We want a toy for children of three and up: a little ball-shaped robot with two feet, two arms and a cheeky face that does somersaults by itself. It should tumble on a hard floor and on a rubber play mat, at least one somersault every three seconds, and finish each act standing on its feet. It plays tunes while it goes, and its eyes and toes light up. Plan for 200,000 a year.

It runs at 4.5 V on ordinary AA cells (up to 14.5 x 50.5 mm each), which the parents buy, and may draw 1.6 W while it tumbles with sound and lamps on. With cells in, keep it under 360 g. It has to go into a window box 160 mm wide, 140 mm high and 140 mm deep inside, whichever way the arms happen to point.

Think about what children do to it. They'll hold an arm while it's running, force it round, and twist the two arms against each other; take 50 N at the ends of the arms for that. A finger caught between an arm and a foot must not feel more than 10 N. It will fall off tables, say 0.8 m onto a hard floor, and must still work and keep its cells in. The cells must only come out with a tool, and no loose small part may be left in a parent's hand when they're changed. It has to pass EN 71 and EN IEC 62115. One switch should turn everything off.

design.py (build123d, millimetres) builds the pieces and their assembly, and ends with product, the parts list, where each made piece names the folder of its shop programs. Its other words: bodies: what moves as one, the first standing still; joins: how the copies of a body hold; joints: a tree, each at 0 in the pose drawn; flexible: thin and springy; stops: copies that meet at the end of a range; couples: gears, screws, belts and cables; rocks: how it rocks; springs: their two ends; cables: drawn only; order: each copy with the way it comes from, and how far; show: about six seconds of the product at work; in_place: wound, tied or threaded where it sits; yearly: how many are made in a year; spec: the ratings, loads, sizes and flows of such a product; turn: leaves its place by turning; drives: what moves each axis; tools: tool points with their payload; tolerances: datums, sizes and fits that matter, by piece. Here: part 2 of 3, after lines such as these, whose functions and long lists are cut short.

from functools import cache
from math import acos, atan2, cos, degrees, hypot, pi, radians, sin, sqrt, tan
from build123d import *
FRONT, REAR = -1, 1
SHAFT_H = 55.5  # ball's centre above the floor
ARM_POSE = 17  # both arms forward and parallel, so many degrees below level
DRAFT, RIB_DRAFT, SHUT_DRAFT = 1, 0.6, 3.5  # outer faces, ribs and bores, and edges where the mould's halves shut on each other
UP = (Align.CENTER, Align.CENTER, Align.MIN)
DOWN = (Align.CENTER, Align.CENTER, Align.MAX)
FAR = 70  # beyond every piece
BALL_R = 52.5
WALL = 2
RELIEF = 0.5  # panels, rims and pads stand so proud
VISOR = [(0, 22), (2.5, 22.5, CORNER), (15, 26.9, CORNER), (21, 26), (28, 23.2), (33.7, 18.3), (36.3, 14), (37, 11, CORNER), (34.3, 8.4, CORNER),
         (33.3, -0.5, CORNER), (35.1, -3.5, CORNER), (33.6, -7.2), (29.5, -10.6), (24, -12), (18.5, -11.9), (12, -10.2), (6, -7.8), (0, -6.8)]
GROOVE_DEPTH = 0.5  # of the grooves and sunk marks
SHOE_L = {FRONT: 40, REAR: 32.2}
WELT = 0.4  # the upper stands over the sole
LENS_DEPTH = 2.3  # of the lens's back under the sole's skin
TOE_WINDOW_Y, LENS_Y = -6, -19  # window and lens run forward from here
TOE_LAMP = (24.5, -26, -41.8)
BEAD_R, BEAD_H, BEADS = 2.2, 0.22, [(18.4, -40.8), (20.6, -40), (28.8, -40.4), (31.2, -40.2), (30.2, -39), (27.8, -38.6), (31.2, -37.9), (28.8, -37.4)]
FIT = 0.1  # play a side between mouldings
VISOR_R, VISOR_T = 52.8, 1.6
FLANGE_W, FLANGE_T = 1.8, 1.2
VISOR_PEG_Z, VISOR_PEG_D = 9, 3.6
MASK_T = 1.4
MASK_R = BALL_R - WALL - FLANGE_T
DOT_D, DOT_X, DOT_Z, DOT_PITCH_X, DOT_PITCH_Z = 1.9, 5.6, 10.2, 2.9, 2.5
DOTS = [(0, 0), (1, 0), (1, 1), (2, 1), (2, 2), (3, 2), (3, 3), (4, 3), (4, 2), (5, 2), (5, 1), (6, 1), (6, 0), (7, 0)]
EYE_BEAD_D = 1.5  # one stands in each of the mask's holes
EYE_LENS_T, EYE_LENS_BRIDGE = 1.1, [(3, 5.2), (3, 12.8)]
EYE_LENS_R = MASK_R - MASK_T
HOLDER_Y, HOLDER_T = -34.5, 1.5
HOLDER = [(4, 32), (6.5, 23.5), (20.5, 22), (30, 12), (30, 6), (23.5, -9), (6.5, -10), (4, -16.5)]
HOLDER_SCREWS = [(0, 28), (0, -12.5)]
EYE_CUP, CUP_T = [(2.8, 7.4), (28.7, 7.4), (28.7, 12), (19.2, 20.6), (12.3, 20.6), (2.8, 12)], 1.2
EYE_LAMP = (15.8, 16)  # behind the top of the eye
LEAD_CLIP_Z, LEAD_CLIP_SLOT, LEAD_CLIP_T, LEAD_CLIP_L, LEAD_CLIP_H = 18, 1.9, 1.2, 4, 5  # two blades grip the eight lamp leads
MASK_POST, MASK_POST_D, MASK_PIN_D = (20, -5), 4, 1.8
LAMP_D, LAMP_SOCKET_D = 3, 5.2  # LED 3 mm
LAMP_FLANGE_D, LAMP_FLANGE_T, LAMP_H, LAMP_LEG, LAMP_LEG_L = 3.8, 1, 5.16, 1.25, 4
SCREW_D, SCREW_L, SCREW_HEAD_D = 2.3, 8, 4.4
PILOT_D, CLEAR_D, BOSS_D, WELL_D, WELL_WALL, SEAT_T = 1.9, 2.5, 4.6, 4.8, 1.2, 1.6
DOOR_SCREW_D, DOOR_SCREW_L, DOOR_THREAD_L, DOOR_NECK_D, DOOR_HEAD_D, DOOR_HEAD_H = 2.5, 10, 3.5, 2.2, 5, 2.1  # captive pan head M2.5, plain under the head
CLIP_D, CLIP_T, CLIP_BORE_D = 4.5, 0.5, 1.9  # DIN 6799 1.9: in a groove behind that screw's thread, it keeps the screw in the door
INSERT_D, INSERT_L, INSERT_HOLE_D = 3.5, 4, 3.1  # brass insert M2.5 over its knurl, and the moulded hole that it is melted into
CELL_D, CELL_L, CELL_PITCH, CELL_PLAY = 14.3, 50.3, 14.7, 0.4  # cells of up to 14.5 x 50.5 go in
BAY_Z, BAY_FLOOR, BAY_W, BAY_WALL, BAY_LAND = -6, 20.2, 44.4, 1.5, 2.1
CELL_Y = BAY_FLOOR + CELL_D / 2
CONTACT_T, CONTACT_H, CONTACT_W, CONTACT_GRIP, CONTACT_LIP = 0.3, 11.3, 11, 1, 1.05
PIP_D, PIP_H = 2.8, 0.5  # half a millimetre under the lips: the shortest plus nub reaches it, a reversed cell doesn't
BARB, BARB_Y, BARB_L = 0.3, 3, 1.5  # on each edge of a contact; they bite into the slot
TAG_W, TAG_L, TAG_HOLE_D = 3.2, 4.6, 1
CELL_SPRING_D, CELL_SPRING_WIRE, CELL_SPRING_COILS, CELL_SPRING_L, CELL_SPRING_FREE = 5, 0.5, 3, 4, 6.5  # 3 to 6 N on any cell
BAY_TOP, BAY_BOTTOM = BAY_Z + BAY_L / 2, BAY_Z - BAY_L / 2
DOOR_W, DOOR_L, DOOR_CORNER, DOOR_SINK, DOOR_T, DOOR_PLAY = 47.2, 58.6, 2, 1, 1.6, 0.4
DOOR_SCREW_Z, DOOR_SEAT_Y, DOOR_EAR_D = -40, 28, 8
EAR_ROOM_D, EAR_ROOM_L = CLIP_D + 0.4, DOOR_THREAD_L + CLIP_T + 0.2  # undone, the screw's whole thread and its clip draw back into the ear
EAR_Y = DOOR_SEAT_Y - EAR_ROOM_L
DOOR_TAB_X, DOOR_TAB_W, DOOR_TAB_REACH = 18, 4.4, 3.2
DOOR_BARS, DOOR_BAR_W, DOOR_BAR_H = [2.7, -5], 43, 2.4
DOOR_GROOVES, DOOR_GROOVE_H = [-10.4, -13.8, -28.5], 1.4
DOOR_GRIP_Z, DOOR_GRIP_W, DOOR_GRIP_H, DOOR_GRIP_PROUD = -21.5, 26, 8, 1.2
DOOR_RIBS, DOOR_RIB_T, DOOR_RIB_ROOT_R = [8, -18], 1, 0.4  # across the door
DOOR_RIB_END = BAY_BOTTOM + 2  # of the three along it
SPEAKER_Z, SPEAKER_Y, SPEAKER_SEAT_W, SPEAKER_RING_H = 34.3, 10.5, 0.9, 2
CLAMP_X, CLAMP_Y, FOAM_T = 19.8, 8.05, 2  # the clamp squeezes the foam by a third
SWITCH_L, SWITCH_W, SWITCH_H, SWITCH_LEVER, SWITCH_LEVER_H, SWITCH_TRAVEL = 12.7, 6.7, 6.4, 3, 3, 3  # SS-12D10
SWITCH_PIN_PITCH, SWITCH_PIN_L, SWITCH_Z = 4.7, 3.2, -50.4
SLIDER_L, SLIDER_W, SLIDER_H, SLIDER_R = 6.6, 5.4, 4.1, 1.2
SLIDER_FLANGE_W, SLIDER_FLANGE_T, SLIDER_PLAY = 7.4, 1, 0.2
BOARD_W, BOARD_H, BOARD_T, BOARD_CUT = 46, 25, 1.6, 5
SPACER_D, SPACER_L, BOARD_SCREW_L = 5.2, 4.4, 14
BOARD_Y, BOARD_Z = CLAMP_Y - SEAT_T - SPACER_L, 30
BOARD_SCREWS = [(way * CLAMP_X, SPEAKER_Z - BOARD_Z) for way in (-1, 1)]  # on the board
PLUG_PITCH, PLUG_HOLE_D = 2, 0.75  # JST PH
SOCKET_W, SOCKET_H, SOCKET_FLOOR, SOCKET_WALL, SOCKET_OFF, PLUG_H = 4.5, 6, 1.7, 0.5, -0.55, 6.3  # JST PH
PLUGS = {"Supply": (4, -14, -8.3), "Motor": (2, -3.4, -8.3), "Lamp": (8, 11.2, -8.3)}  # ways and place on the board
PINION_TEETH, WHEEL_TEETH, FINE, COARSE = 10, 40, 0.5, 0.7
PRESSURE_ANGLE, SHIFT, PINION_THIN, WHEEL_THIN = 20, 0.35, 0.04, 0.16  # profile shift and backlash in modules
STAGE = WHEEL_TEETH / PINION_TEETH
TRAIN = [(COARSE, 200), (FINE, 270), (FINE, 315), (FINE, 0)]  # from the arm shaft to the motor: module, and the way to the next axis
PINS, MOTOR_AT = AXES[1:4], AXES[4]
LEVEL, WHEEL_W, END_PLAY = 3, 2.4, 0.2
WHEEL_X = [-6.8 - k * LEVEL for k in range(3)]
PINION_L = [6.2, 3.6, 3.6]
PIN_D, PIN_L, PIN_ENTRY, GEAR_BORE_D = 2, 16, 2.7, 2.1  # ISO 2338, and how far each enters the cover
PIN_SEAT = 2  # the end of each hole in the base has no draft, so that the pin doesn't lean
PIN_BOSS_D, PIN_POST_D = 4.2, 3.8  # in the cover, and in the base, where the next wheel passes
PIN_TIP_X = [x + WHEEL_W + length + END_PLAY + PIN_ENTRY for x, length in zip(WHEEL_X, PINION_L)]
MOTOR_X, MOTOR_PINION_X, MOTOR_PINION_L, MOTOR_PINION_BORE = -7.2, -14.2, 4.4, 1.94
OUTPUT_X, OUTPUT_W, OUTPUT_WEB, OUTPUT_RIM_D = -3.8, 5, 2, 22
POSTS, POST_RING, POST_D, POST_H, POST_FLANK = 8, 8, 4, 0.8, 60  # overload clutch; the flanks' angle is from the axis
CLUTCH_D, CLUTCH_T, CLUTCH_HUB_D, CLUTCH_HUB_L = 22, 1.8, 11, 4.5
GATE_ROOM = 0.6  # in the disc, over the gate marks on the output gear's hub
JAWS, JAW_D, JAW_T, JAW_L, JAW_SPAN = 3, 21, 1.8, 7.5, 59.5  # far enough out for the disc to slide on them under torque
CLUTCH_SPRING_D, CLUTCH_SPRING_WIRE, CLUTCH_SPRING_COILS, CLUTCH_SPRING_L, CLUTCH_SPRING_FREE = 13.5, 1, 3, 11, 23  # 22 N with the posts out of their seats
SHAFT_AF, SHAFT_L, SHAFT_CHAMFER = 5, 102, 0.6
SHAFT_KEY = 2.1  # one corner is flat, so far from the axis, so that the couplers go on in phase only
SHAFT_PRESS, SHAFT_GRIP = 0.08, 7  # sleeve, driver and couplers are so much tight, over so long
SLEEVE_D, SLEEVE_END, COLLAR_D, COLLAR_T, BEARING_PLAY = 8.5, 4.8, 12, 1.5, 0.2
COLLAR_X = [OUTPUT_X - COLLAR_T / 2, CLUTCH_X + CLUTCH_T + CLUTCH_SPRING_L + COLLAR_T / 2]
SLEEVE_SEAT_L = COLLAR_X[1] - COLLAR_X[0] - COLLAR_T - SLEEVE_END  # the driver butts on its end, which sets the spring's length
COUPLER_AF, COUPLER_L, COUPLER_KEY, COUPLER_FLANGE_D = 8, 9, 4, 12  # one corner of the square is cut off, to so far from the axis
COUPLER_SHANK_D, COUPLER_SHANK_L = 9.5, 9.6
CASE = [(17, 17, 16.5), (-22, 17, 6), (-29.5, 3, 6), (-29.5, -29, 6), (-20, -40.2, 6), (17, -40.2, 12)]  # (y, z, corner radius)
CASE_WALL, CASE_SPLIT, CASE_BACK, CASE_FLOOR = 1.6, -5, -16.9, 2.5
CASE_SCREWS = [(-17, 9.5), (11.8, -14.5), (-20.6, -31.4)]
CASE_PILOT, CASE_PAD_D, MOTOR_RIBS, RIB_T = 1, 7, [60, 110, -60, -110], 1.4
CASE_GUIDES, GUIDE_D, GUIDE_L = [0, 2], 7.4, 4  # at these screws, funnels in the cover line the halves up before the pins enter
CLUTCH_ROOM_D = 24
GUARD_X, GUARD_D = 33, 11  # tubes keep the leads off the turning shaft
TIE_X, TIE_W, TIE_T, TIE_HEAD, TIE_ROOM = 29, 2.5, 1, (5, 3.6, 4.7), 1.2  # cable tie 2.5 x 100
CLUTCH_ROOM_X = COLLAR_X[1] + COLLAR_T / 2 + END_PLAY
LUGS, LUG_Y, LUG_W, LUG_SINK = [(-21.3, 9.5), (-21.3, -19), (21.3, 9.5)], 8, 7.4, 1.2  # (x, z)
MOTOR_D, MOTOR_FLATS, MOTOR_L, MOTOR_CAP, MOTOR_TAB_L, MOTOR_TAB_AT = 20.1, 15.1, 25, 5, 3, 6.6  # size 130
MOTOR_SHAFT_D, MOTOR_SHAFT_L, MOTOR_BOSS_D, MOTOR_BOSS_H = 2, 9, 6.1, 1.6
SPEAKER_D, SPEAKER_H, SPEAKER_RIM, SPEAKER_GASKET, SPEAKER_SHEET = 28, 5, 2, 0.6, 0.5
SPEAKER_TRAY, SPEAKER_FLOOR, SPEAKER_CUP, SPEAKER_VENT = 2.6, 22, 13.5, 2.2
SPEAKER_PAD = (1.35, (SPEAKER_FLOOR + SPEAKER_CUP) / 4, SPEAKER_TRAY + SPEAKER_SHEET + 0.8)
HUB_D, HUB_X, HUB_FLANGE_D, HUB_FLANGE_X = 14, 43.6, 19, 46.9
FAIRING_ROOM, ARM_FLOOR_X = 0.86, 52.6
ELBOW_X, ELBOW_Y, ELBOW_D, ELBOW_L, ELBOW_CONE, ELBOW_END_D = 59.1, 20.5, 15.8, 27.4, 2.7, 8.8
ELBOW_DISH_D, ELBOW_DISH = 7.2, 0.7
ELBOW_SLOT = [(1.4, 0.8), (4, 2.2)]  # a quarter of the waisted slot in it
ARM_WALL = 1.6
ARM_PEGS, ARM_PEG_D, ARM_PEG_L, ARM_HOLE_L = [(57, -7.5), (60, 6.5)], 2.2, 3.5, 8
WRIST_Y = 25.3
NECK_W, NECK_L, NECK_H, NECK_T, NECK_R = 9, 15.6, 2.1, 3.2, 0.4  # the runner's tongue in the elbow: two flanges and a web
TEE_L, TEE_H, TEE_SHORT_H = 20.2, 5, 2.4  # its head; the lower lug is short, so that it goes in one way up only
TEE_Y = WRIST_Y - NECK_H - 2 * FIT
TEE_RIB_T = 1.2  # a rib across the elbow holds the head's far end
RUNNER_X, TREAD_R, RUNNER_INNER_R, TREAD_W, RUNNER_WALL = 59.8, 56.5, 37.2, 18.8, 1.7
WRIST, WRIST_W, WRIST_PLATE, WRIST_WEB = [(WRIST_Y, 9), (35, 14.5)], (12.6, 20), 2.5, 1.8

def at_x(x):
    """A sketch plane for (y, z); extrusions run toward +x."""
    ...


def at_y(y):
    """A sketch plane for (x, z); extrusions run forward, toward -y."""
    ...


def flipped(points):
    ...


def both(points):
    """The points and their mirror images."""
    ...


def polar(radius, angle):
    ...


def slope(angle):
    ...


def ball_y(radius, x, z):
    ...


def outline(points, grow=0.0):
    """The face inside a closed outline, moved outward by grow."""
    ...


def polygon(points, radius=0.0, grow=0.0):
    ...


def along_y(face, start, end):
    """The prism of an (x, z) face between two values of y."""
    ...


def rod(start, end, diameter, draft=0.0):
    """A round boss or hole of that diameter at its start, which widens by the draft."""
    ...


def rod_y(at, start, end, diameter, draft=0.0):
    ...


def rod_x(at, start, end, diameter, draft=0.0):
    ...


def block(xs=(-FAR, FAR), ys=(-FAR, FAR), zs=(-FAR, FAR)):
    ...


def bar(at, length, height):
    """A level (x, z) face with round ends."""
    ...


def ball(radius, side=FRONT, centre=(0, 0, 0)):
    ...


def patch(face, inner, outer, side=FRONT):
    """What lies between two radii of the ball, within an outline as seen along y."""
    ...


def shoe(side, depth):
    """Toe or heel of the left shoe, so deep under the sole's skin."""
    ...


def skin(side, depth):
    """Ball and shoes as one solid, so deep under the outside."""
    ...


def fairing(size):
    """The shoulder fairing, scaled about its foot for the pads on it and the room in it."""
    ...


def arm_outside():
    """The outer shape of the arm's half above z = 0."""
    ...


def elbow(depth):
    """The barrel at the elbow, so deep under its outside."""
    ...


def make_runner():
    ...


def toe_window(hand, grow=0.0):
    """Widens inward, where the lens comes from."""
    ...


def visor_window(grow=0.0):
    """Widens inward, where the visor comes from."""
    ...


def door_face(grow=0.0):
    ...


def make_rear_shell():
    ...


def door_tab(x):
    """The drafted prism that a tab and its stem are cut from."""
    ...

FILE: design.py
def make_battery_door():
    under, top = BALL_R - DOOR_SINK, BAY_Z + DOOR_L / 2
    over = under + DOOR_T
    with BuildPart() as door:
        add(ball(over, REAR))
        for z in DOOR_BARS:
            add(patch(polygon(both([(DOOR_BAR_W / 2, z - DOOR_BAR_H / 2), (DOOR_BAR_W / 2, z + DOOR_BAR_H / 2)]), 1), under, over + RELIEF, REAR))
        add([patch(bar((0, z), DOOR_BAR_W, DOOR_GROOVE_H), over - GROOVE_DEPTH, over + 1, REAR) for z in DOOR_GROOVES], mode=Mode.SUBTRACT)
        grip = [(DOOR_GRIP_W / 2 - 2, DOOR_GRIP_Z - DOOR_GRIP_H / 2), (DOOR_GRIP_W / 2, DOOR_GRIP_Z + DOOR_GRIP_H / 2)]
        add(patch(polygon(both(grip), 1.5), under, over + DOOR_GRIP_PROUD, REAR))
        add(along_y(door_face(), DOOR_SEAT_Y, FAR), mode=Mode.INTERSECT)
        add(ball(under, REAR), mode=Mode.SUBTRACT)
        with BuildPart(mode=Mode.PRIVATE) as inside:  # ribs that hold the cells down, and the screw's ear
            with BuildSketch(at_y(CELL_Y + CELL_D / 2 + CELL_PLAY)):
                with Locations(*[(0, z) for z in DOOR_RIBS]):
                    Rectangle(2 * DOOR_TAB_X, DOOR_RIB_T)
                for x, end in both([(DOOR_TAB_X, top + DOOR_TAB_REACH - 1), (0, DOOR_RIBS[0])]):  # these keep it from bowing off its tabs in a fall
                    with Locations((x, DOOR_RIB_END)):
                        Rectangle(DOOR_RIB_T, end - DOOR_RIB_END, align=(Align.CENTER, Align.MIN))
            extrude(amount=-20, taper=-RIB_DRAFT)
            add(rod_y((0, DOOR_SCREW_Z), EAR_Y, DOOR_SEAT_Y + 12, DOOR_EAR_D - 0.4, DRAFT))
            add(ball(under + DOOR_T / 2, REAR), mode=Mode.INTERSECT)
            add(block(zs=(top - DOOR_T / 2, FAR)) - ball(BALL_R - WALL - DOOR_T / 2, REAR), mode=Mode.SUBTRACT)
        add(inside.part)
        on_dome = [e for e in door.edges() if all(abs((e @ t).length - under) < 0.01 for t in (0, 0.5, 1))]
        fillet([e for e in on_dome if abs(e.center().X) < DOOR_TAB_X + DOOR_RIB_T and BAY_BOTTOM < e.center().Z < top - FIT], DOOR_RIB_ROOT_R)
        for x in (DOOR_TAB_X, -DOOR_TAB_X):  # tabs that hook under the shell
            with BuildPart(mode=Mode.PRIVATE) as tab:
                add(door_tab(x) & ball(under + DOOR_T / 2, REAR))
                add([ball(BALL_R - WALL - DOOR_T, REAR), block(zs=(top, FAR)) - ball(BALL_R - WALL - FIT, REAR)], mode=Mode.SUBTRACT)
            add(tab.part)
        add(rod_y((0, DOOR_SCREW_Z), DOOR_SEAT_Y + SEAT_T, BALL_R, DOOR_HEAD_D + 0.3, DRAFT), mode=Mode.SUBTRACT)
        add(rod_y((0, DOOR_SCREW_Z), DOOR_SEAT_Y, EAR_Y - 1, EAR_ROOM_D, DRAFT), mode=Mode.SUBTRACT)
        add(rod_y((0, DOOR_SCREW_Z), EAR_Y, BALL_R, DOOR_SCREW_D + 2 * FIT), mode=Mode.SUBTRACT)
    return door.part


def make_speaker_clamp():
    """Drawn about the speaker's axis; z = 0 lies on its bosses, and the board on its spacers."""
    ears = [(CLAMP_X, 0), (-CLAMP_X, 0)]
    with BuildPart() as clamp:
        with BuildSketch():
            Circle(SPEAKER_D / 2)
            SlotCenterToCenter(2 * CLAMP_X, 6.4)
        extrude(amount=-SEAT_T)
        Hole(SPEAKER_D / 2 - SPEAKER_RIM)
        add([rod((*at, -SEAT_T - SPACER_L), (*at, -SEAT_T), SPACER_D, DRAFT) for at in ears])
        add([rod((*at, 0), (*at, -SEAT_T - SPACER_L), CLEAR_D, RIB_DRAFT) for at in ears], mode=Mode.SUBTRACT)
    return clamp.part


def make_switch_slider():
    """Drawn like the switch, over whose lever it fits; the shells shut its flange in."""
    with BuildPart() as slider:
        for z in (SLIDER_FLANGE_T, SLIDER_H):
            with BuildSketch(Plane.XY.offset(z)):
                lean = z * slope(DRAFT)
                RectangleRounded(SLIDER_L - FIT - 2 * lean, SLIDER_W - 2 * lean, SLIDER_R + 0.4 - lean)
        loft(ruled=True)
        fillet(slider.edges().group_by(Axis.Z)[-1], SLIDER_R)
        Box(SLIDER_L, SLIDER_FLANGE_W, SLIDER_FLANGE_T, align=UP)
        with BuildSketch(Plane.XY.offset(SWITCH_LEVER_H + FIT)):
            Rectangle(SWITCH_LEVER + 1.5 * FIT, SWITCH_LEVER + 1.5 * FIT)
        extrude(amount=-SLIDER_H, taper=-RIB_DRAFT, mode=Mode.SUBTRACT)
    return slider.part


def make_speaker_foam():
    with BuildPart() as foam:
        with BuildSketch():
            Circle(SPEAKER_D / 2)
            Circle(SPEAKER_D / 2 - SPEAKER_RIM, mode=Mode.SUBTRACT)
        extrude(amount=FOAM_T)
    return foam.part


# ---------------------------------------------------------------- face and toes


def make_visor():
    with BuildPart() as visor:
        add(ball(VISOR_R) & visor_window(-FIT))
        add(ball(MASK_R + 0.5), mode=Mode.SUBTRACT)
        add(patch(outline(both(VISOR), FLANGE_W), MASK_R, BALL_R - WALL))
        add(ball(VISOR_R - VISOR_T) & visor_window(-FIT - 1.3), mode=Mode.SUBTRACT)
        add(rod_y((0, VISOR_PEG_Z), -ball_y(MASK_R - MASK_T - 1, 0, VISOR_PEG_Z), -ball_y(VISOR_R - 0.6, 0, VISOR_PEG_Z), VISOR_PEG_D - FIT, RIB_DRAFT))
        add(rod_y((0, VISOR_PEG_Z), -ball_y(VISOR_R - VISOR_T, 0, VISOR_PEG_Z), -40, VISOR_PEG_D - 2.3, RIB_DRAFT), mode=Mode.SUBTRACT)
    return visor.part


def eye_dots():
    return both([(DOT_X + i * DOT_PITCH_X, DOT_Z + k * DOT_PITCH_Z) for i, k in DOTS])


def make_eye_mask():
    with BuildPart() as mask:
        add(patch(outline(both(VISOR), FLANGE_W - 0.5), MASK_R - MASK_T, MASK_R))
        with BuildSketch(at_y(-30)):
            with Locations(*eye_dots()):
                Circle(DOT_D / 2)
            with Locations((0, VISOR_PEG_Z)):
                Circle(VISOR_PEG_D / 2 + FIT)
        extrude(amount=30, mode=Mode.SUBTRACT)
        for at in both([MASK_POST]):  # pegs into the lamp holder's posts
            add(rod_y(at, 2.5 - ball_y(MASK_R - MASK_T, *at), -ball_y(MASK_R - MASK_T / 2, *at), MASK_PIN_D, RIB_DRAFT))
    return mask.part


def eye_bead(at):
    """A round-nosed stud that carries the light through one of the mask's holes."""
    radius, foot, nose = EYE_BEAD_D / 2, ball_y(EYE_LENS_R - EYE_LENS_T / 2, *at), ball_y(MASK_R - 0.3, *at)
    with BuildPart() as bead:
        with BuildSketch(Plane.XY.offset(at[1]).shift_origin((at[0], 0, at[1]))):
            with BuildLine():
                Polyline((0, -nose - radius), (0, -foot), (radius + (nose - foot) * slope(DRAFT), -foot), (radius, -nose))
                RadiusArc((radius, -nose), (0, -nose - radius), radius)
            make_face()
        revolve(axis=Axis((at[0], 0, at[1]), (0, 1, 0)))
    return bead.part


def make_eye_lens():
    """An opal plate between the mask and the white cups: it scatters each lamp's light into all fourteen beads."""
    with BuildPart() as lens:
        with BuildSketch(mode=Mode.PRIVATE) as plate:
            add([polygon(hand(EYE_CUP), 0.5 + CUP_T) for hand in (list, flipped)])
            add(polygon(both([(x + CUP_T, z) for x, z in EYE_LENS_BRIDGE]), CUP_T))
            with Locations((0, VISOR_PEG_Z)):
                Circle(VISOR_PEG_D / 2 + FIT, mode=Mode.SUBTRACT)
        add(patch(plate.face(), EYE_LENS_R - EYE_LENS_T, EYE_LENS_R))
        add([eye_bead(at) for at in eye_dots()])
    return lens.part


def make_lamp_holder():
    with BuildPart() as holder:
        for hand in (list, flipped):  # a white cup throws each lamp's light onto its own eye, and holds the lens against the mask
            with BuildSketch(at_y(HOLDER_Y)):
                add(polygon(hand(EYE_CUP), 0.5 + CUP_T))
            extrude(amount=15, taper=RIB_DRAFT)
            with BuildSketch(at_y(HOLDER_Y)):
                add(polygon(hand(EYE_CUP), 0.5 + CUP_T, -CUP_T - 0.1))
            extrude(amount=15, taper=-RIB_DRAFT, mode=Mode.SUBTRACT)
        add(ball(EYE_LENS_R - EYE_LENS_T), mode=Mode.INTERSECT)
        add([rod_y(at, HOLDER_Y - 15, HOLDER_Y, MASK_POST_D, RIB_DRAFT) & ball(MASK_R - MASK_T) for at in both([MASK_POST])])
        add([rod_y(at, HOLDER_Y - 0.5, HOLDER_Y - 15, MASK_PIN_D + FIT, RIB_DRAFT) for at in both([MASK_POST])], mode=Mode.SUBTRACT)
        with BuildSketch(at_y(HOLDER_Y)):
            add(polygon(both(HOLDER), 2))
        extrude(amount=-HOLDER_T)
        with BuildSketch(at_y(HOLDER_Y + HOLDER_T)):
            with Locations(*both([((LEAD_CLIP_SLOT + LEAD_CLIP_T) / 2, LEAD_CLIP_Z)])):
                RectangleRounded(LEAD_CLIP_T, LEAD_CLIP_L, 0.4)
        extrude(amount=-LEAD_CLIP_H, taper=RIB_DRAFT)
        with BuildSketch(at_y(HOLDER_Y)):
            with Locations(*both([EYE_LAMP])):
                Circle(LAMP_SOCKET_D / 2)
        extrude(amount=1)
        with BuildSketch(at_y(HOLDER_Y + HOLDER_T)):
            with Locations(*both([EYE_LAMP])):
                Circle((LAMP_D + FIT) / 2)
            with Locations(*HOLDER_SCREWS):
                Circle(CLEAR_D / 2)
        extrude(amount=5, mode=Mode.SUBTRACT)
    return holder.part


@cache
def make_left_toe_lens():
    x, y, z = TOE_LAMP
    socket = rod_y((x, z), y, -SHOE_L[FRONT], LAMP_SOCKET_D, DRAFT)  # for the lamp
    with BuildPart() as room:
        add(skin(FRONT, LENS_DEPTH))
        for at in BEADS:  # beaded from behind
            spot, way = min(shoe(FRONT, LENS_DEPTH).find_intersection_points(Axis((at[0], 0, at[1]), (0, -1, 0))), key=lambda hit: hit[0].Y)
            add(Solid.make_sphere(BEAD_R, Plane(origin=spot + way * (BEAD_R - BEAD_H), x_dir=way, z_dir=way.cross(Vector(0, 1, 0)))), mode=Mode.SUBTRACT)
        add(socket, mode=Mode.SUBTRACT)
    with BuildPart() as lens:
        add([shoe(FRONT, -WELT - 0.2), ball(BALL_R + RELIEF)])
        add(toe_window(list, -FIT), mode=Mode.INTERSECT)
        add(socket & shoe(FRONT, WALL + 0.02))
        add([room.part, block(ys=(LENS_Y, FAR))], mode=Mode.SUBTRACT)
        add(rod_y((x, z), y, y - 7, LAMP_D + 1.5 * FIT, -RIB_DRAFT), mode=Mode.SUBTRACT)
    return lens.part


def make_right_toe_lens():
    with BuildPart() as lens:
        add(make_left_toe_lens())
        mirror(about=Plane.YZ, mode=Mode.REPLACE)
    return lens.part


# ---------------------------------------------------------------- arms


def keyed_square(side, key):
    """A square on its corner, with the upper corner cut off."""
    corner = side / sqrt(2)
    return polygon(both([(0, -corner), (corner, 0), (corner - key, key)]))


def arm_socket(pegged):
    """The tapered socket for the coupler; the peg half has the cut corner."""
    start = HUB_X - 1
    grow = FIT / 2 + (HUB_X - start) * slope(RIB_DRAFT)
    with BuildPart() as socket:
        with BuildSketch(at_x(start)):
            if pegged:
                add(keyed_square(COUPLER_AF + 2 * grow, COUPLER_KEY + grow))
            else:
                Rectangle(COUPLER_AF + 2 * grow, COUPLER_AF + 2 * grow, rotation=45)
        extrude(amount=ARM_FLOOR_X + 1 - start, taper=RIB_DRAFT)
    return socket.part


def wrist_notch():
    """Where the runner's wrist sits on the elbow, with the slot for its neck."""
    (y0, z0), (y1, z1) = WRIST
    with BuildPart() as notch:
        with BuildSketch(at_x(ELBOW_X)):
            Polygon((y0 - (z0 + 1) * slope(SHUT_DRAFT), -1), (y1, -1), (y1, z1 + 2 * FIT), (y0, z0 + 2 * FIT), align=None)
        extrude(amount=ELBOW_D / 2 + 1, both=True)
        with BuildSketch(Plane.XY.offset(-1)):
            with Locations((RUNNER_X, y0)):
                Rectangle(NECK_W + 2 * FIT, 2 * NECK_H + 2)
        extrude(amount=NECK_L / 2 + NECK_R + FIT + 1, taper=RIB_DRAFT)
        with BuildSketch(Plane.XY.offset(-1), mode=Mode.PRIVATE) as mouth:  # the slot's edges are broken for the neck's fillets
            with Locations((RUNNER_X, y0 - (z0 + 1) * slope(SHUT_DRAFT) + FIT)):
                Trapezoid(NECK_W + 2 * (FIT + NECK_R), 2 * NECK_R, 45, rotation=180, align=(Align.CENTER, Align.MIN))
        rise = NECK_L / 2 + 1 + FIT
        add(Solid.extrude(mouth.sketch.face(), (0, rise * slope(SHUT_DRAFT), rise)))
    return notch.part


def tee_rib(pegged):
    """The rib across the elbow, notched for the runner's head: deeply for the long lug, and for the neck alone behind the short one."""
    with BuildPart() as rib:
        with BuildSketch(Plane.XY.offset(-2)):
            with Locations((ELBOW_X, TEE_Y - TEE_H + ARM_WALL / 2)):
                Rectangle(ELBOW_D - ARM_WALL, TEE_RIB_T)
        extrude(amount=ELBOW_L, taper=-RIB_DRAFT)
        with BuildSketch(Plane.XY.offset(-3)):
            with Locations((RUNNER_X, TEE_Y - TEE_H)):
                Rectangle(NECK_W + 3 * FIT, TEE_H)
        extrude(amount=(ELBOW_L if pegged else NECK_L / 2 + FIT) + 3, taper=RIB_DRAFT, mode=Mode.SUBTRACT)
    return rib.part


@cache
def arm_half(pegged):
    """Drawn above z = 0."""
    with BuildPart() as room:
        with BuildSketch(Plane.XY.offset(-1)):
            with Locations((ARM_FLOOR_X, WRIST_Y - NECK_H - FIT / 2)):
                Rectangle(FAR, FAR, align=(Align.MIN, Align.MAX))
        extrude(amount=ELBOW_L, taper=RIB_DRAFT)
        add(fairing(FAIRING_ROOM) - elbow(0.1) - block(ys=(ELBOW_Y - 3, FAR)) + (elbow(ARM_WALL) - tee_rib(pegged)), mode=Mode.INTERSECT)
        add([rod((*at, -2), (*at, ELBOW_L), ARM_PEG_D + (1.2 if pegged else 2.2), RIB_DRAFT) for at in ARM_PEGS], mode=Mode.SUBTRACT)
    with BuildPart() as half:
        add(arm_outside())
        add([room.part, arm_socket(pegged), wrist_notch()], mode=Mode.SUBTRACT)
        with BuildSketch(Plane.XY.offset(ELBOW_L / 2)):  # a mock screw head in the barrel's end
            with Locations((ELBOW_X, ELBOW_Y)):
                Circle(ELBOW_DISH_D / 2)
        extrude(amount=-ELBOW_DISH / 2, mode=Mode.SUBTRACT)
        with BuildSketch(Plane.XY.offset(ELBOW_L / 2)):
            with Locations((ELBOW_X, ELBOW_Y)):
                Polygon(*both([*[(u, -v) for u, v in ELBOW_SLOT], *ELBOW_SLOT[::-1]]), rotation=45, align=None)
                Circle(ELBOW_DISH_D / 2, mode=Mode.INTERSECT)
        extrude(amount=-ELBOW_DISH, mode=Mode.SUBTRACT)
        with Locations(*ARM_PEGS):
            if pegged:
                Cone(ARM_PEG_D / 2 - 0.15, ARM_PEG_D / 2, ARM_PEG_L, align=(Align.CENTER, Align.CENTER, Align.MAX))
            else:
                Cone(ARM_PEG_D / 2 + 0.03, ARM_PEG_D / 2 - 0.2, ARM_HOLE_L, align=(Align.CENTER, Align.CENTER, Align.MIN), mode=Mode.SUBTRACT)
    return half.part


def lower_arm_half(pegged):
    with BuildPart() as half:
        add(arm_half(pegged))
        mirror(about=Plane.XY, mode=Mode.REPLACE)
    return half.part


# The left arm's z points down, so that on the toy both peg halves lie uppermost, with the keys of coupler and runner.
def make_right_arm_peg_half():
    return arm_half(True)


def make_right_arm_socket_half():
    return lower_arm_half(False)


def make_left_arm_peg_half():
    return lower_arm_half(True)


def make_left_arm_socket_half():
    return arm_half(False)




def teeth(module, count):
    """An involute spur gear's section, with a tooth on +x."""
    shift, thin = (SHIFT, PINION_THIN) if count == PINION_TEETH else (-SHIFT, WHEEL_THIN)
    pitch, pressure = module * count / 2, radians(PRESSURE_ANGLE)
    base, tip, root = pitch * cos(pressure), pitch + module * (1 + shift), pitch - module * (1.25 - shift)

    def half_tooth(radius):
        roll = acos(min(base / radius, 1))
        return degrees((pi / 2 + 2 * shift * tan(pressure) - thin) / count + tan(pressure) - pressure - tan(roll) + roll)

    start, edges = max(base, root), []
    radii = [start, start + 0.4 * (tip - start), tip]
    for k in range(count):
        angle = 360 * k / count
        up, down = [[polar(r, angle + way * half_tooth(r)) for r in radii[::-way]] for way in (-1, 1)]
        edges += [Edge.make_three_point_arc(*up), Edge.make_line(up[2], down[0]), Edge.make_three_point_arc(*down)]
        following = polar(start, angle + 360 / count - half_tooth(start))
        if root < base:
            edges.append(Edge.make_three_point_arc(down[2], polar(root, angle + 180 / count), following))
        else:
            edges.append(Edge.make_line(down[2], following))
    return Face(Wire(edges))


def lead_in(diameter, z, way, depth=0.3):
    """The chamfer at a bore's mouth; way points into the piece."""
    return Solid.make_cone(diameter / 2 + depth, diameter / 2 - depth, 2 * depth, Plane(origin=(0, 0, z), z_dir=(0, 0, way)))


def hexagon(across_flats, key):
    """The shaft's section; the corner on +y is cut off at key."""
    with BuildSketch() as face:
        RegularPolygon(across_flats / 2, 6, major_radius=False, rotation=90)
        with Locations((0, key)):
            Rectangle(across_flats, across_flats, align=(Align.CENTER, Align.MIN), mode=Mode.SUBTRACT)
    return face.face()


def shaft_seat(start, end, key=SHAFT_AF):
    """A hub's hexagon bore, entered from start: tight and without draft over its last stretch."""
    tight = end - SHAFT_GRIP
    with BuildPart() as bore:
        for reach, taper in ((end, 0), (start, -RIB_DRAFT)):
            with BuildSketch(Plane.XY.offset(tight)):
                add(hexagon(SHAFT_AF - SHAFT_PRESS, key))
            extrude(amount=reach - tight, taper=taper)
        add(lead_in(SHAFT_AF, start, 1, 0.6))
    return bore.part


def compound_gear(module, length):
    with BuildPart() as gear:
        with BuildSketch():
            add(teeth(FINE, WHEEL_TEETH))
        extrude(amount=WHEEL_W)
        with BuildSketch(Plane.XY.offset(WHEEL_W)):
            add(teeth(module, PINION_TEETH))
        extrude(amount=length)
        Hole(GEAR_BORE_D / 2)
        add([lead_in(GEAR_BORE_D, 0, 1), lead_in(GEAR_BORE_D, WHEEL_W + length, -1)], mode=Mode.SUBTRACT)
    return gear.part


def make_compound_gear():
    return compound_gear(FINE, PINION_L[1])


def make_third_gear():
    return compound_gear(COARSE, PINION_L[0])


def make_motor_pinion():
    with BuildPart() as pinion:
        with BuildSketch():
            add(teeth(FINE, PINION_TEETH))
        extrude(amount=MOTOR_PINION_L)
        Hole(MOTOR_PINION_BORE / 2)
        add([lead_in(MOTOR_PINION_BORE, 0, 1), lead_in(MOTOR_PINION_BORE, MOTOR_PINION_L, -1)], mode=Mode.SUBTRACT)
    return pinion.part


def make_output_gear():
    with BuildPart() as gear:
        with BuildSketch():
            add(teeth(COARSE, WHEEL_TEETH))
        extrude(amount=OUTPUT_W)
        with BuildSketch():
            Circle(OUTPUT_RIM_D / 2)
            Circle(COLLAR_D / 2, mode=Mode.SUBTRACT)
        extrude(amount=OUTPUT_W - OUTPUT_WEB, taper=DRAFT, mode=Mode.SUBTRACT)
        Hole((SLEEVE_D + 1.5 * FIT) / 2)
        add(lead_in(SLEEVE_D + 1.5 * FIT, 0, 1), mode=Mode.SUBTRACT)
        with Locations((0, 0, OUTPUT_W)):  # the clutch's seats
            with PolarLocations(POST_RING, POSTS):
                radius, depth = POST_D / 2 + 0.04, POST_H + FIT
                Cone(radius - depth * slope(POST_FLANK), radius, depth, align=DOWN, mode=Mode.SUBTRACT)
    return gear.part

def jaws(root, length, turn):
    """A crown of jaws, which another one fills."""
    with BuildPart() as crown:
        with BuildSketch(Plane.XY.offset(root)):
            with PolarLocations(0, JAWS, turn):
                Polygon((0, 0), polar(JAW_D, -JAW_SPAN / 2), polar(JAW_D, JAW_SPAN / 2), align=None)
            Circle(JAW_D / 2, mode=Mode.INTERSECT)
            Circle(JAW_D / 2 - JAW_T, mode=Mode.SUBTRACT)
        extrude(amount=length, taper=RIB_DRAFT)
    return crown.part


def make_clutch_disc():
    with BuildPart() as disc:
        with BuildSketch():
            Circle(CLUTCH_D / 2)
        extrude(amount=CLUTCH_T)
        with BuildSketch(Plane.XY.offset(CLUTCH_T)):
            Circle(CLUTCH_HUB_D / 2)
        extrude(amount=CLUTCH_HUB_L, taper=DRAFT)
        with PolarLocations(POST_RING, POSTS):
            Cone(POST_D / 2 - POST_H * slope(POST_FLANK), POST_D / 2, POST_H, align=(Align.CENTER, Align.CENTER, Align.MAX))
        add(jaws(CLUTCH_T, JAW_L, 0))
        Hole((SLEEVE_D + FIT) / 2)
        add(rod((0, 0, GATE_ROOM), (0, 0, 0), 2 * POST_RING - POST_D - 0.6, 20), mode=Mode.SUBTRACT)
        add(lead_in(SLEEVE_D + FIT, GATE_ROOM, 1), mode=Mode.SUBTRACT)
    return disc.part


def collared(collar, lower, upper):
    """A collar with a drafted stub on each side, each given as (diameter, length)."""
    with BuildPart() as part:
        Cylinder(collar / 2, COLLAR_T)
        for way, (diameter, length) in ((-1, lower), (1, upper)):
            add(rod((0, 0, way * COLLAR_T / 2), (0, 0, way * (COLLAR_T / 2 + length)), diameter, -RIB_DRAFT))
        chamfer([part.faces().sort_by(Axis.Z)[end].edge() for end in (0, -1)], 0.3)
    return part.part


def make_shaft_sleeve():
    """Journal on one side of its collar; on the other, the seat of the output gear and the clutch disc."""
    with BuildPart() as sleeve:
        add(collared(COLLAR_D, (SLEEVE_D, SLEEVE_END), (SLEEVE_D, SLEEVE_SEAT_L)))
        add(shaft_seat(-COLLAR_T / 2 - SLEEVE_END, COLLAR_T / 2 + SLEEVE_SEAT_L), mode=Mode.SUBTRACT)
    return sleeve.part


def make_clutch_driver():
    """A journal with a flange and a guide for the spring; its jaws take the clutch disc's torque to the hexagon."""
    end = COLLAR_T / 2 + SLEEVE_END
    with BuildPart() as driver:
        add(collared(CLUTCH_D, (CLUTCH_HUB_D, SLEEVE_END), (SLEEVE_D, SLEEVE_END)))
        add(jaws(-COLLAR_T / 2, -JAW_L, 180 / JAWS))
        add(shaft_seat(-end, end), mode=Mode.SUBTRACT)
    return driver.part


def make_arm_coupler():
    """The shaft's end stops on its floor, and the arm on its flange."""
    with BuildPart() as coupler:
        with BuildSketch():
            add(keyed_square(COUPLER_AF, COUPLER_KEY))
        extrude(amount=COUPLER_L, taper=RIB_DRAFT)
        chamfer(coupler.edges().group_by(Axis.Z)[-1], 0.5)
        Cylinder(COUPLER_FLANGE_D / 2, COLLAR_T, align=DOWN)
        add(rod((0, 0, -COUPLER_SHANK_L), (0, 0, -COLLAR_T), COUPLER_SHANK_D, RIB_DRAFT))
        add(shaft_seat(-COUPLER_SHANK_L, SHAFT_L / 2 - HUB_X, SHAFT_KEY + FIT / 2), mode=Mode.SUBTRACT)
    return coupler.part


def shaft_profile():
    """(r, z) of the shaft's pointed ends, out to the hexagon's corners."""
    tip, corner, end = (SHAFT_AF - SHAFT_CHAMFER) / 2, SHAFT_AF / sqrt(3) + 0.01, SHAFT_L / 2
    return [(0, -end), (tip, -end), (corner, corner - tip - end), (corner, end - corner + tip), (tip, end), (0, end)]


def make_cross_shaft():
    with BuildPart() as shaft:
        with BuildSketch():
            add(hexagon(SHAFT_AF, SHAFT_KEY))
        extrude(amount=SHAFT_L / 2, both=True)
        with BuildSketch(Plane.XZ):
            Polygon(*shaft_profile(), align=None)
        revolve(axis=Axis.Z, mode=Mode.INTERSECT)
    return shaft.part


def case_face(grow):
    face = polygon(CASE, grow=grow)
    for y, z, radius in CASE:
        face = face.fillet_2d(radius + grow, [min(face.vertices(), key=lambda v: hypot(v.X - y, v.Y - z))])
    return face


def tray(inset, floor):
    """A gearbox half's tray from the split to its floor, so far inside the outer wall."""
    with BuildPart() as part:
        with BuildSketch(at_x(CASE_SPLIT)):
            add(case_face(-inset))
        extrude(amount=floor - CASE_SPLIT, taper=DRAFT)
    return part.part


def motor_face(grow):
    with BuildSketch() as face:
        with Locations(MOTOR_AT):
            Circle(MOTOR_D / 2 + grow)
            Rectangle(MOTOR_FLATS + 2 * grow, FAR, mode=Mode.INTERSECT)
    return face.face()


def motor_pocket(grow, floor):
    with BuildPart() as pocket:
        with BuildSketch(at_x(floor)):
            add(motor_face(grow))
        extrude(amount=CASE_FLOOR - 0.5 - floor if grow < 1 else CASE_FLOOR + 0.5 - floor, taper=-RIB_DRAFT)
    return pocket.part


def mouth_x(at, x, way, diameter, depth):
    """The lead-in of a hole along x; way points into the piece."""
    return Location(at_x(x)) * Pos(*at) * lead_in(diameter, 0, way, depth)


def case_guide(at):
    """A sleeve round one of the cover's pilots; where it comes near the wall, it is joined to it."""
    near = min(case_face(-CASE_WALL).outer_wire().positions([k / 400 for k in range(400)]), key=lambda p: (p - Vector(at)).length) - Vector(at)
    with BuildPart() as guide:
        with BuildSketch(at_x(CASE_FLOOR - GUIDE_L)):
            with Locations(at):
                Circle(GUIDE_D / 2)
            if near.length < GUIDE_D / 2 + 1:
                with Locations(Location(at, degrees(atan2(near.Y, near.X)))):
                    Rectangle(near.length + CASE_WALL / 3, GUIDE_D - 1, align=(Align.MIN, Align.CENTER))
        extrude(amount=GUIDE_L + 0.5, taper=-RIB_DRAFT)
    return guide.part


def lug(at, root):
    """A forked foot that drops over a boss of the rear shell."""
    x, z = at
    way = 1 if x > 0 else -1
    with BuildPart() as foot:
        with BuildSketch(at_x(x + way * 3.4)):
            with Locations((LUG_Y + FIT / 2, z)):
                Rectangle(SEAT_T + LUG_SINK - FIT, LUG_W, align=(Align.MIN, Align.CENTER))
        extrude(amount=root - x - way * 3.4, taper=-RIB_DRAFT)
        for width, start in ((CLEAR_D, LUG_Y - 1), (BOSS_D + 2 * FIT, LUG_Y + SEAT_T)):
            with BuildSketch(at_y(start)):
                with Locations(Location((x, z, 0), 90 - way * 90)):
                    Circle(width / 2)
                    Polygon(*[(u, v * (width / 2 + u * slope(2 * DRAFT))) for u, v in ((0, -1), (6, -1), (6, 1), (0, 1))], align=None)
            extrude(amount=-6, mode=Mode.SUBTRACT)
    return foot.part


def boss_core(at, grow=0.0):
    """Hollows a boss of the gearbox from behind."""
    return rod_x(at, CASE_FLOOR + CASE_PILOT - SCREW_L - 1.4 + grow, CASE_BACK - CASE_WALL - 1, SCREW_D + 2 * grow, RIB_DRAFT)


def journal_bore(way):
    """The shaft's bearing, which runs on through its guard tube, and its lead-in."""
    collar, diameter = COLLAR_X[way > 0] + way * COLLAR_T / 2, SLEEVE_D + BEARING_PLAY
    return [rod_x((0, 0), collar - way, way * (GUARD_X + 1), diameter + 0.03, -RIB_DRAFT), mouth_x((0, 0), collar + way * END_PLAY, way, diameter, 0.4)]


def make_gearbox_base():
    back, boss_end = CASE_BACK - CASE_WALL, CASE_FLOOR + CASE_PILOT
    with BuildPart() as room:
        add(tray(CASE_WALL, CASE_BACK))
        for angle in MOTOR_RIBS:  # notched ribs hold the motor's nose
            with BuildSketch(at_x(CASE_SPLIT)):
                with Locations(Location((*MOTOR_AT, 0), angle)):
                    with Locations((MOTOR_D / 2 - 2.5, 0)):
                        Rectangle(7, RIB_T, align=(Align.MIN, Align.CENTER))
            extrude(amount=CASE_BACK - CASE_SPLIT - 1, taper=-RIB_DRAFT, mode=Mode.SUBTRACT)
        add(rod_x(MOTOR_AT, MOTOR_X, CASE_SPLIT, MOTOR_D + FIT, DRAFT))
    with BuildPart() as half:
        add(tray(0, back))
        add(room.part, mode=Mode.SUBTRACT)
        add(rod_x((0, 0), COLLAR_X[0] - COLLAR_T / 2 - END_PLAY, CASE_BACK - 0.5, COLLAR_D, RIB_DRAFT))
        add(rod_x((0, 0), -GUARD_X, back + 0.5, GUARD_D, RIB_DRAFT))
        add(journal_bore(-1), mode=Mode.SUBTRACT)
        add(rod_x(PINS[2], PIN_TIP_X[2] - PIN_L - 1.3, back + 0.5, PIN_BOSS_D, DRAFT))
        for at, x, tip in zip(PINS, WHEEL_X, PIN_TIP_X):
            add(rod_x(at, x - END_PLAY, CASE_BACK - 0.5, PIN_POST_D, RIB_DRAFT))
            add([rod_x(at, tip - PIN_L + PIN_SEAT, end, PIN_D + 0.01, draft) for end, draft in ((tip - PIN_L, 0), (x, RIB_DRAFT))], mode=Mode.SUBTRACT)
            add(mouth_x(at, x - END_PLAY, -1, PIN_D, 0.35), mode=Mode.SUBTRACT)
        add([rod_x(at, boss_end, CASE_BACK - 0.5, BOSS_D, RIB_DRAFT) for at in CASE_SCREWS])
        add([rod_x(at, boss_end, boss_end - SCREW_L, PILOT_D, -RIB_DRAFT) for at in CASE_SCREWS], mode=Mode.SUBTRACT)
        add([boss_core(at) for at in CASE_SCREWS], mode=Mode.SUBTRACT)
        add([lug(at, back + 0.5) for at in LUGS if at[0] < 0])
    return half.part


def make_gearbox_cover():
    floor, motor_end = CASE_FLOOR + CASE_WALL, MOTOR_X + MOTOR_L + END_PLAY
    with BuildPart() as half:
        add(tray(0, floor))
        add(rod_x((0, 0), CLUTCH_ROOM_X + CASE_WALL, floor - 0.5, CLUTCH_ROOM_D + 2 * CASE_WALL, DRAFT))
        add(rod_x((0, 0), GUARD_X, CLUTCH_ROOM_X + 0.5, GUARD_D, RIB_DRAFT))
        add(motor_pocket(CASE_WALL, motor_end + CASE_WALL))
        add([lug(at, floor - 0.5) for at in LUGS if at[0] > 0])
        add([rod_x(at, floor + CASE_PILOT, floor - 0.5, CASE_PAD_D, DRAFT) for at in CASE_SCREWS])
        add(rod_x(PINS[0], PIN_TIP_X[0] + 1.5, floor - 0.5, PIN_BOSS_D, DRAFT))
        add(tray(CASE_WALL, CASE_FLOOR), mode=Mode.SUBTRACT)
        add(rod_x((0, 0), CLUTCH_ROOM_X, CASE_FLOOR - 0.5, CLUTCH_ROOM_D, DRAFT), mode=Mode.SUBTRACT)
        add(journal_bore(1), mode=Mode.SUBTRACT)
        add(motor_pocket(0.02, motor_end), mode=Mode.SUBTRACT)
        with BuildSketch(at_x(CASE_FLOOR + 1)):  # its lead-in
            add(motor_face(0))
        extrude(amount=-1, taper=-35, mode=Mode.SUBTRACT)
        with BuildSketch(at_x(motor_end - 1)):  # the motor's rear bearing and terminals pass, with capacitor and leads on
            with Locations(MOTOR_AT):
                RectangleRounded(MOTOR_BOSS_D + 2 * FIT, 2 * MOTOR_TAB_AT + 3, 1)
        extrude(amount=CASE_WALL + 2, mode=Mode.SUBTRACT)
        for at, tip in zip(PINS, PIN_TIP_X):
            add(rod_x(at, tip - PIN_ENTRY, CASE_FLOOR + 0.5, PIN_BOSS_D, RIB_DRAFT))
            add([rod_x(at, tip + 0.3, tip - PIN_ENTRY, PIN_D + 0.03), mouth_x(at, tip - PIN_ENTRY, 1, PIN_D, 0.5)], mode=Mode.SUBTRACT)
        for k, at in enumerate(CASE_SCREWS):  # the base's bosses enter these pilots
            mouth = CASE_FLOOR - GUIDE_L * (k in CASE_GUIDES)
            if k in CASE_GUIDES:
                add(case_guide(at))
            add(rod_x(at, CASE_FLOOR + CASE_PILOT, mouth, BOSS_D + FIT, 3), mode=Mode.SUBTRACT)
            add(mouth_x(at, mouth, 1, BOSS_D + FIT + 2 * (CASE_FLOOR + CASE_PILOT - mouth) * slope(3), 0.4), mode=Mode.SUBTRACT)
            add(rod_x(at, CASE_FLOOR, floor + 2, CLEAR_D), mode=Mode.SUBTRACT)
    return half.part


def spring(diameter, wire, length):
    with BuildPart() as coil:
        with BuildSketch():
            Circle(diameter / 2)
            Circle(diameter / 2 - wire, mode=Mode.SUBTRACT)
        extrude(amount=length)
    return coil.part


def make_clutch_spring():
    return spring(CLUTCH_SPRING_D, CLUTCH_SPRING_WIRE, CLUTCH_SPRING_L)




def make_cell_spring():
    return spring(CELL_SPRING_D, CELL_SPRING_WIRE, CELL_SPRING_L)


def contact_outline(width, tagged):
    """(x, y, corner radius): y = 0 stands on the bay's floor."""
    edge = width / 2
    half = [(edge, 0, 0.5), (edge, BARB_Y, 0), (edge + BARB, BARB_Y + BARB_L, 0), (edge, BARB_Y + BARB_L, 0), (edge, CONTACT_H, 1)]
    return both([(TAG_W / 2, -TAG_L, 1), (TAG_W / 2, 0, 0.2), *half] if tagged else half)


def contact_pips(width):
    """One on each cell's axis: it meets the plus nub, or centres the spring."""
    return [(x, CELL_D / 2) for x in sorted({(width - CONTACT_W) / 2, (CONTACT_W - width) / 2})]


def contact(width, tagged):
    with BuildPart() as plate:
        with BuildSketch() as blank:
            corners = contact_outline(width, tagged)
            Polygon(*[c[:2] for c in corners], align=None)
            for x, y, radius in [c for c in corners if c[2]]:
                fillet(blank.vertices().sort_by_distance((x, y, 0))[0], radius)
            if tagged:
                with Locations((0, TAG_W / 2 - TAG_L)):
                    Circle(TAG_HOLE_D / 2, mode=Mode.SUBTRACT)
        extrude(amount=CONTACT_T)
        for z, mode in ((CONTACT_T, Mode.ADD), (0, Mode.SUBTRACT)):
            with Locations(*[(*at, z) for at in contact_pips(width)]):
                Cone(PIP_D / 2 + PIP_H, PIP_D / 2, PIP_H, align=UP, mode=mode)
    return plate.part


def make_contact_terminal():
    return contact(CONTACT_W, True)


def make_contact_bridge():
    return contact(CONTACT_W + CELL_PITCH, False)


BOARD_OUTLINE = both([(BOARD_W / 2, -BOARD_H / 2), (BOARD_W / 2, BOARD_H / 2 - BOARD_CUT), (BOARD_W / 2 - BOARD_CUT, BOARD_H / 2)])


def plug_pins(ways):
    return [(k - (ways - 1) / 2) * PLUG_PITCH for k in range(ways)]


def make_main_board():
    with BuildPart() as board:
        with BuildSketch():
            Polygon(*BOARD_OUTLINE, align=None)
            with Locations(*BOARD_SCREWS):
                Circle(CLEAR_D / 2, mode=Mode.SUBTRACT)
            with Locations(*[(u + x, v) for ways, u, v in PLUGS.values() for x in plug_pins(ways)]):
                Circle(PLUG_HOLE_D / 2, mode=Mode.SUBTRACT)
        extrude(amount=BOARD_T)
    return board.part


# ---------------------------------------------------------------- bought parts


def turned(profile):
    with BuildPart() as part:
        with BuildSketch(Plane.XZ):
            Polygon(*profile, align=None)
        revolve(axis=Axis.Z)
    return part.part


def cross_recessed(profile):
    with BuildPart() as screw:
        add(turned(profile))
        with Locations((0, 0, profile[-1][1])):
            Box(2.2, 0.5, 1, align=DOWN, mode=Mode.SUBTRACT)
            Box(0.5, 2.2, 1, align=DOWN, mode=Mode.SUBTRACT)
    return screw.part


def make_screw(length=SCREW_L):
    head, shank = SCREW_HEAD_D / 2, SCREW_D / 2
    return cross_recessed([(0, -length), (0.25, -length), (shank, 0.8 * SCREW_D - length), (shank, 0), (head, 0), (head, 1.1), (1.45, 1.9), (0, 1.9)])


def make_captive_screw():
    head, thread, neck, groove = DOOR_HEAD_D / 2, DOOR_SCREW_D / 2, DOOR_NECK_D / 2, CLIP_BORE_D / 2
    tip, low, high = [rise - DOOR_SCREW_L for rise in (0, DOOR_THREAD_L, DOOR_THREAD_L + CLIP_T + 0.04)]
    return cross_recessed([(0, tip), (thread - 0.4, tip), (thread, tip + 0.4), (thread, low), (groove, low), (groove, high), (neck, high), (neck, 0),
                           (head, 0), (head, 0.9), (1.45, DOOR_HEAD_H), (0, DOOR_HEAD_H)])


def make_insert():
    return turned([(DOOR_SCREW_D / 2, -INSERT_L), (INSERT_D / 2, -INSERT_L), (INSERT_D / 2, 0), (DOOR_SCREW_D / 2, 0)])


def guard_radius(x):
    return GUARD_D / 2 + (GUARD_X - x) * slope(RIB_DRAFT)


def make_cable_tie():
    """Drawn round the guard tube, with room for the leads on its +x side."""
    radius = guard_radius(TIE_X)
    with BuildPart() as tie:
        with BuildSketch():
            with Locations((TIE_ROOM / 2, 0)):
                SlotCenterToCenter(TIE_ROOM, 2 * (radius + TIE_T))
                SlotCenterToCenter(TIE_ROOM, 2 * radius, mode=Mode.SUBTRACT)
        extrude(amount=TIE_W / 2, both=True)
        with Locations((0, radius + (TIE_T + TIE_HEAD[1]) / 2)):
            Box(*TIE_HEAD)
    return tie.part


def make_cell():
    r, can = CELL_D / 2, CELL_L - 1.2
    return turned([(0, 0), (r - 0.4, 0), (r, 0.5), (r, can - 0.5), (r - 0.4, can), (2.55, can), (2.55, CELL_L), (0, CELL_L)])


def make_gear_pin():
    r = PIN_D / 2
    return turned([(0, 0), (r - 0.2, 0), (r, 0.2), (r, PIN_L - 0.2), (r - 0.2, PIN_L), (0, PIN_L)])


def make_e_clip():
    with BuildPart() as clip:
        with BuildSketch():
            Circle(CLIP_D / 2)
            Circle(CLIP_BORE_D / 2, mode=Mode.SUBTRACT)
            Rectangle(CLIP_D, 0.84 * CLIP_BORE_D, align=(Align.MIN, Align.CENTER), mode=Mode.SUBTRACT)
        extrude(amount=CLIP_T)
    return clip.part


def make_lamp():
    with BuildPart() as lamp:
        Cylinder(LAMP_FLANGE_D / 2, LAMP_FLANGE_T, align=UP)
        Cylinder(LAMP_D / 2, LAMP_H, align=UP)
        fillet(lamp.edges().group_by(Axis.Z)[-1], LAMP_D / 2 - 0.05)
        with Locations((LAMP_LEG, 0), (-LAMP_LEG, 0)):
            Box(0.5, 0.5, LAMP_LEG_L, align=DOWN)
    return lamp.part


def make_motor():
    with BuildPart() as motor:
        for less, top, length in ((0, 0, MOTOR_L - MOTOR_CAP), (1, MOTOR_CAP - MOTOR_L, MOTOR_CAP)):  # can, end cap
            with BuildSketch(Plane.XY.offset(top)):
                Circle((MOTOR_D - less) / 2)
                Rectangle(MOTOR_D + 1, MOTOR_FLATS - less, mode=Mode.INTERSECT)
            extrude(amount=-length)
        fillet(motor.faces().sort_by(Axis.Z)[-1].edges(), 0.9)
        Cylinder(MOTOR_BOSS_D / 2, MOTOR_BOSS_H, align=UP)
        Cylinder(MOTOR_SHAFT_D / 2 + 0.02, 2 * MOTOR_BOSS_H + 2, mode=Mode.SUBTRACT)
        with Locations((0, 0, -MOTOR_L)):
            Cylinder(MOTOR_BOSS_D / 2, MOTOR_TAB_L / 2, align=DOWN)
            with Locations((MOTOR_TAB_AT, 0), (-MOTOR_TAB_AT, 0)):
                Box(0.4, 2, MOTOR_TAB_L, align=DOWN)
    return motor.part


def make_motor_shaft():
    r, start = MOTOR_SHAFT_D / 2, -MOTOR_BOSS_H - 0.9
    return turned([(0, start), (r, start), (r, MOTOR_SHAFT_L - 0.2), (r - 0.2, MOTOR_SHAFT_L), (0, MOTOR_SHAFT_L)])


def make_motor_capacitor():
    """Drawn like the motor, across whose terminals it is soldered."""
    with BuildPart() as capacitor:
        with Locations((0, 0, -MOTOR_L - MOTOR_TAB_L)):
            Box(2 * MOTOR_TAB_AT + 0.4, 0.5, 0.5, align=DOWN)
            Cylinder(2.2, 2.4, align=DOWN)
    return capacitor.part


def make_speaker_basket():
    a, b, g, t = SPEAKER_D / 2 - SPEAKER_RIM - 0.8, SPEAKER_FLOOR / 2, -SPEAKER_GASKET, SPEAKER_SHEET
    with BuildPart() as basket:
        add(turned([(0, -SPEAKER_TRAY), (b, -SPEAKER_TRAY), (a, g), (SPEAKER_D / 2, g), (SPEAKER_D / 2, g - t), (a + t, g - t), (b + 0.4, -SPEAKER_TRAY - t), (0, -SPEAKER_TRAY - t)]))
        with PolarLocations((SPEAKER_CUP + SPEAKER_FLOOR) / 4, 6):
            Hole(SPEAKER_VENT / 2)
        with Locations((0, 0, -SPEAKER_H)):
            Cylinder(SPEAKER_CUP / 2, SPEAKER_H - SPEAKER_TRAY, align=UP)
        fillet(basket.edges().group_by(Axis.Z)[0], 0.5)
    return basket.part


def make_speaker_cone():
    edge, g, low = SPEAKER_D / 2 - SPEAKER_RIM - 0.02, -SPEAKER_GASKET, 0.6 - SPEAKER_TRAY
    line = [(0, low + 1.2), (2.5, low + 0.9), (4.9, low), (edge - 2.8, g), (edge - 1.8, g + 0.2), (edge - 0.8, g), (edge, g)]
    return turned(line + [(r, z + 0.25) for r, z in line[::-1]])


def make_speaker_gasket():
    r = SPEAKER_D / 2
    return turned([(r - SPEAKER_RIM, -SPEAKER_GASKET), (r, -SPEAKER_GASKET), (r, 0), (r - SPEAKER_RIM, 0)])


def make_speaker_terminals():
    with BuildPart() as terminals:
        with Locations((0, -SPEAKER_PAD[1], -SPEAKER_TRAY - SPEAKER_SHEET)):
            Box(5.1, 3.6, 0.6, align=DOWN)
            with Locations((SPEAKER_PAD[0], 0), (-SPEAKER_PAD[0], 0)):
                Cylinder(1.1, 0.8, align=DOWN)
    return terminals.part


def make_switch_body():
    """z = 0 is the face that the lever stands out of."""
    with BuildPart() as body:
        Box(SWITCH_L, SWITCH_W, SWITCH_H, align=DOWN)
        Box(SWITCH_LEVER + SWITCH_TRAVEL, SWITCH_LEVER + 0.2, 1, align=DOWN, mode=Mode.SUBTRACT)
        with Locations((0, 0, -SWITCH_H)):
            with GridLocations(SWITCH_PIN_PITCH, 0, 3, 1):
                Box(1.2, 0.5, SWITCH_PIN_L, align=DOWN)
    return body.part


def make_switch_lever():
    with BuildPart() as lever:  # drawn switched on
        with Locations((-SWITCH_TRAVEL / 2, 0, -0.95)):
            Box(SWITCH_LEVER, SWITCH_LEVER, SWITCH_LEVER_H + 0.95, align=UP)
    return lever.part


def make_socket(ways):
    length = ways * PLUG_PITCH + 1.9
    with BuildPart() as socket:
        with Locations((0, SOCKET_OFF)):
            Box(length, SOCKET_W, SOCKET_H, align=UP)
        with Locations((0, SOCKET_OFF, SOCKET_FLOOR)):
            Box(length - 2 * SOCKET_WALL, SOCKET_W - 2 * SOCKET_WALL, SOCKET_H, align=UP, mode=Mode.SUBTRACT)
            Box(length - 4.8, SOCKET_W, SOCKET_H, align=(Align.CENTER, Align.MIN, Align.MIN), mode=Mode.SUBTRACT)  # keyway
        with Locations(*[(x, 0) for x in plug_pins(ways)]):
            Box(0.5, 0.5, 3.4, align=DOWN)
    return socket.part


def make_plug(ways):
    length = ways * PLUG_PITCH + 1.9
    with BuildPart() as plug:
        with Locations((0, SOCKET_OFF, SOCKET_FLOOR)):
            Box(length - 2 * SOCKET_WALL + 0.04, SOCKET_W - 2 * SOCKET_WALL + 0.04, PLUG_H, align=UP)
            Box(length - 5, SOCKET_W / 2, PLUG_H, align=(Align.CENTER, Align.MIN, Align.MIN))  # key
        with Locations((0, SOCKET_OFF, SOCKET_FLOOR + PLUG_H)):
            Box(length, SOCKET_W, 1, align=DOWN)
    return plug.part


# ---------------------------------------------------------------- places

BODY = Location((0, 0, SHAFT_H))
ARMS = BODY * Rot(X=ARM_POSE)
LEFT_ARM, RIGHT_ARM = ARMS * Rot(X=180), ARMS * Rot(Z=180)


def facing(origin, way, across=None):
    """A place in the body for a piece whose own z points that way."""
    return BODY * Location(Plane(origin=origin, x_dir=across, z_dir=way))


def on_axis(at, x, angle=0.0):
    return facing((x, *at), (1, 0, 0), (0, 1, 0)) * Rot(Z=angle)


def on_shaft(x):
    return on_axis((0, 0), x, ARM_POSE)


PHASES = [ARM_POSE]  # each pinion shows a gap to a tooth of its wheel
for _, way in TRAIN:
    PHASES.append((way + 180 + 180 / PINION_TEETH + (way - PHASES[-1]) * STAGE) % (360 / PINION_TEETH))
MOTOR = facing((MOTOR_X, *MOTOR_AT), (-1, 0, 0), (0, 0, 1))
SPEAKER = facing((0, SPEAKER_Y, SPEAKER_Z), (0, 1, 0), (-1, 0, 0))
SWITCH = facing((0, 0, SWITCH_Z), (0, 0, -1), (1, 0, 0))
BOARD = facing((0, BOARD_Y, BOARD_Z), (0, -1, 0), (1, 0, 0))
SOCKETS = {name: BOARD * Pos(u, v, BOARD_T) for name, (_, u, v) in PLUGS.items()}
LAMP_SEATS = [(x, HOLDER_Y + HOLDER_T + LAMP_FLANGE_T, z) for x, z in both([EYE_LAMP])] + both([(TOE_LAMP[0], TOE_LAMP[1] + LAMP_FLANGE_T, TOE_LAMP[2])])
LAMPS = [facing(seat, (0, -1, 0), (0, 0, 1)) for seat in LAMP_SEATS]
CELLS = [(-CELL_PITCH, BAY_BOTTOM, 1), (0, BAY_TOP, -1), (CELL_PITCH, BAY_BOTTOM, 1)]  # x, the end wall with its spring, and the way to its plus


def in_bay(x, end, way, rise):
    return facing((x, CELL_Y, end + way * rise), (0, 0, way), (1, 0, 0))


def contact_place(x, end):
    way = 1 if end < 0 else -1
    return facing((x, BAY_FLOOR, end), (0, 0, way), (way, 0, 0))


def on_door_screw(y):
    return facing((0, y, DOOR_SCREW_Z), (0, 1, 0), (1, 0, 0))


def screws_y(places, way):
    return [facing((x, y, z), (0, way, 0), (1, 0, 0)) for (x, z), y in places]


if __name__ == "__main__":
    screw, long_screw, cell, lamp, pin = make_screw(), make_screw(BOARD_SCREW_L), make_cell(), make_lamp(), make_gear_pin()
    runner, coupler = make_runner(), make_arm_coupler()
    compound, terminal, bridge, cell_spring = make_compound_gear(), make_contact_terminal(), make_contact_bridge(), make_cell_spring()
    assembly = Compound(children=[
        BODY * make_rear_shell(),  # Rear shell-1
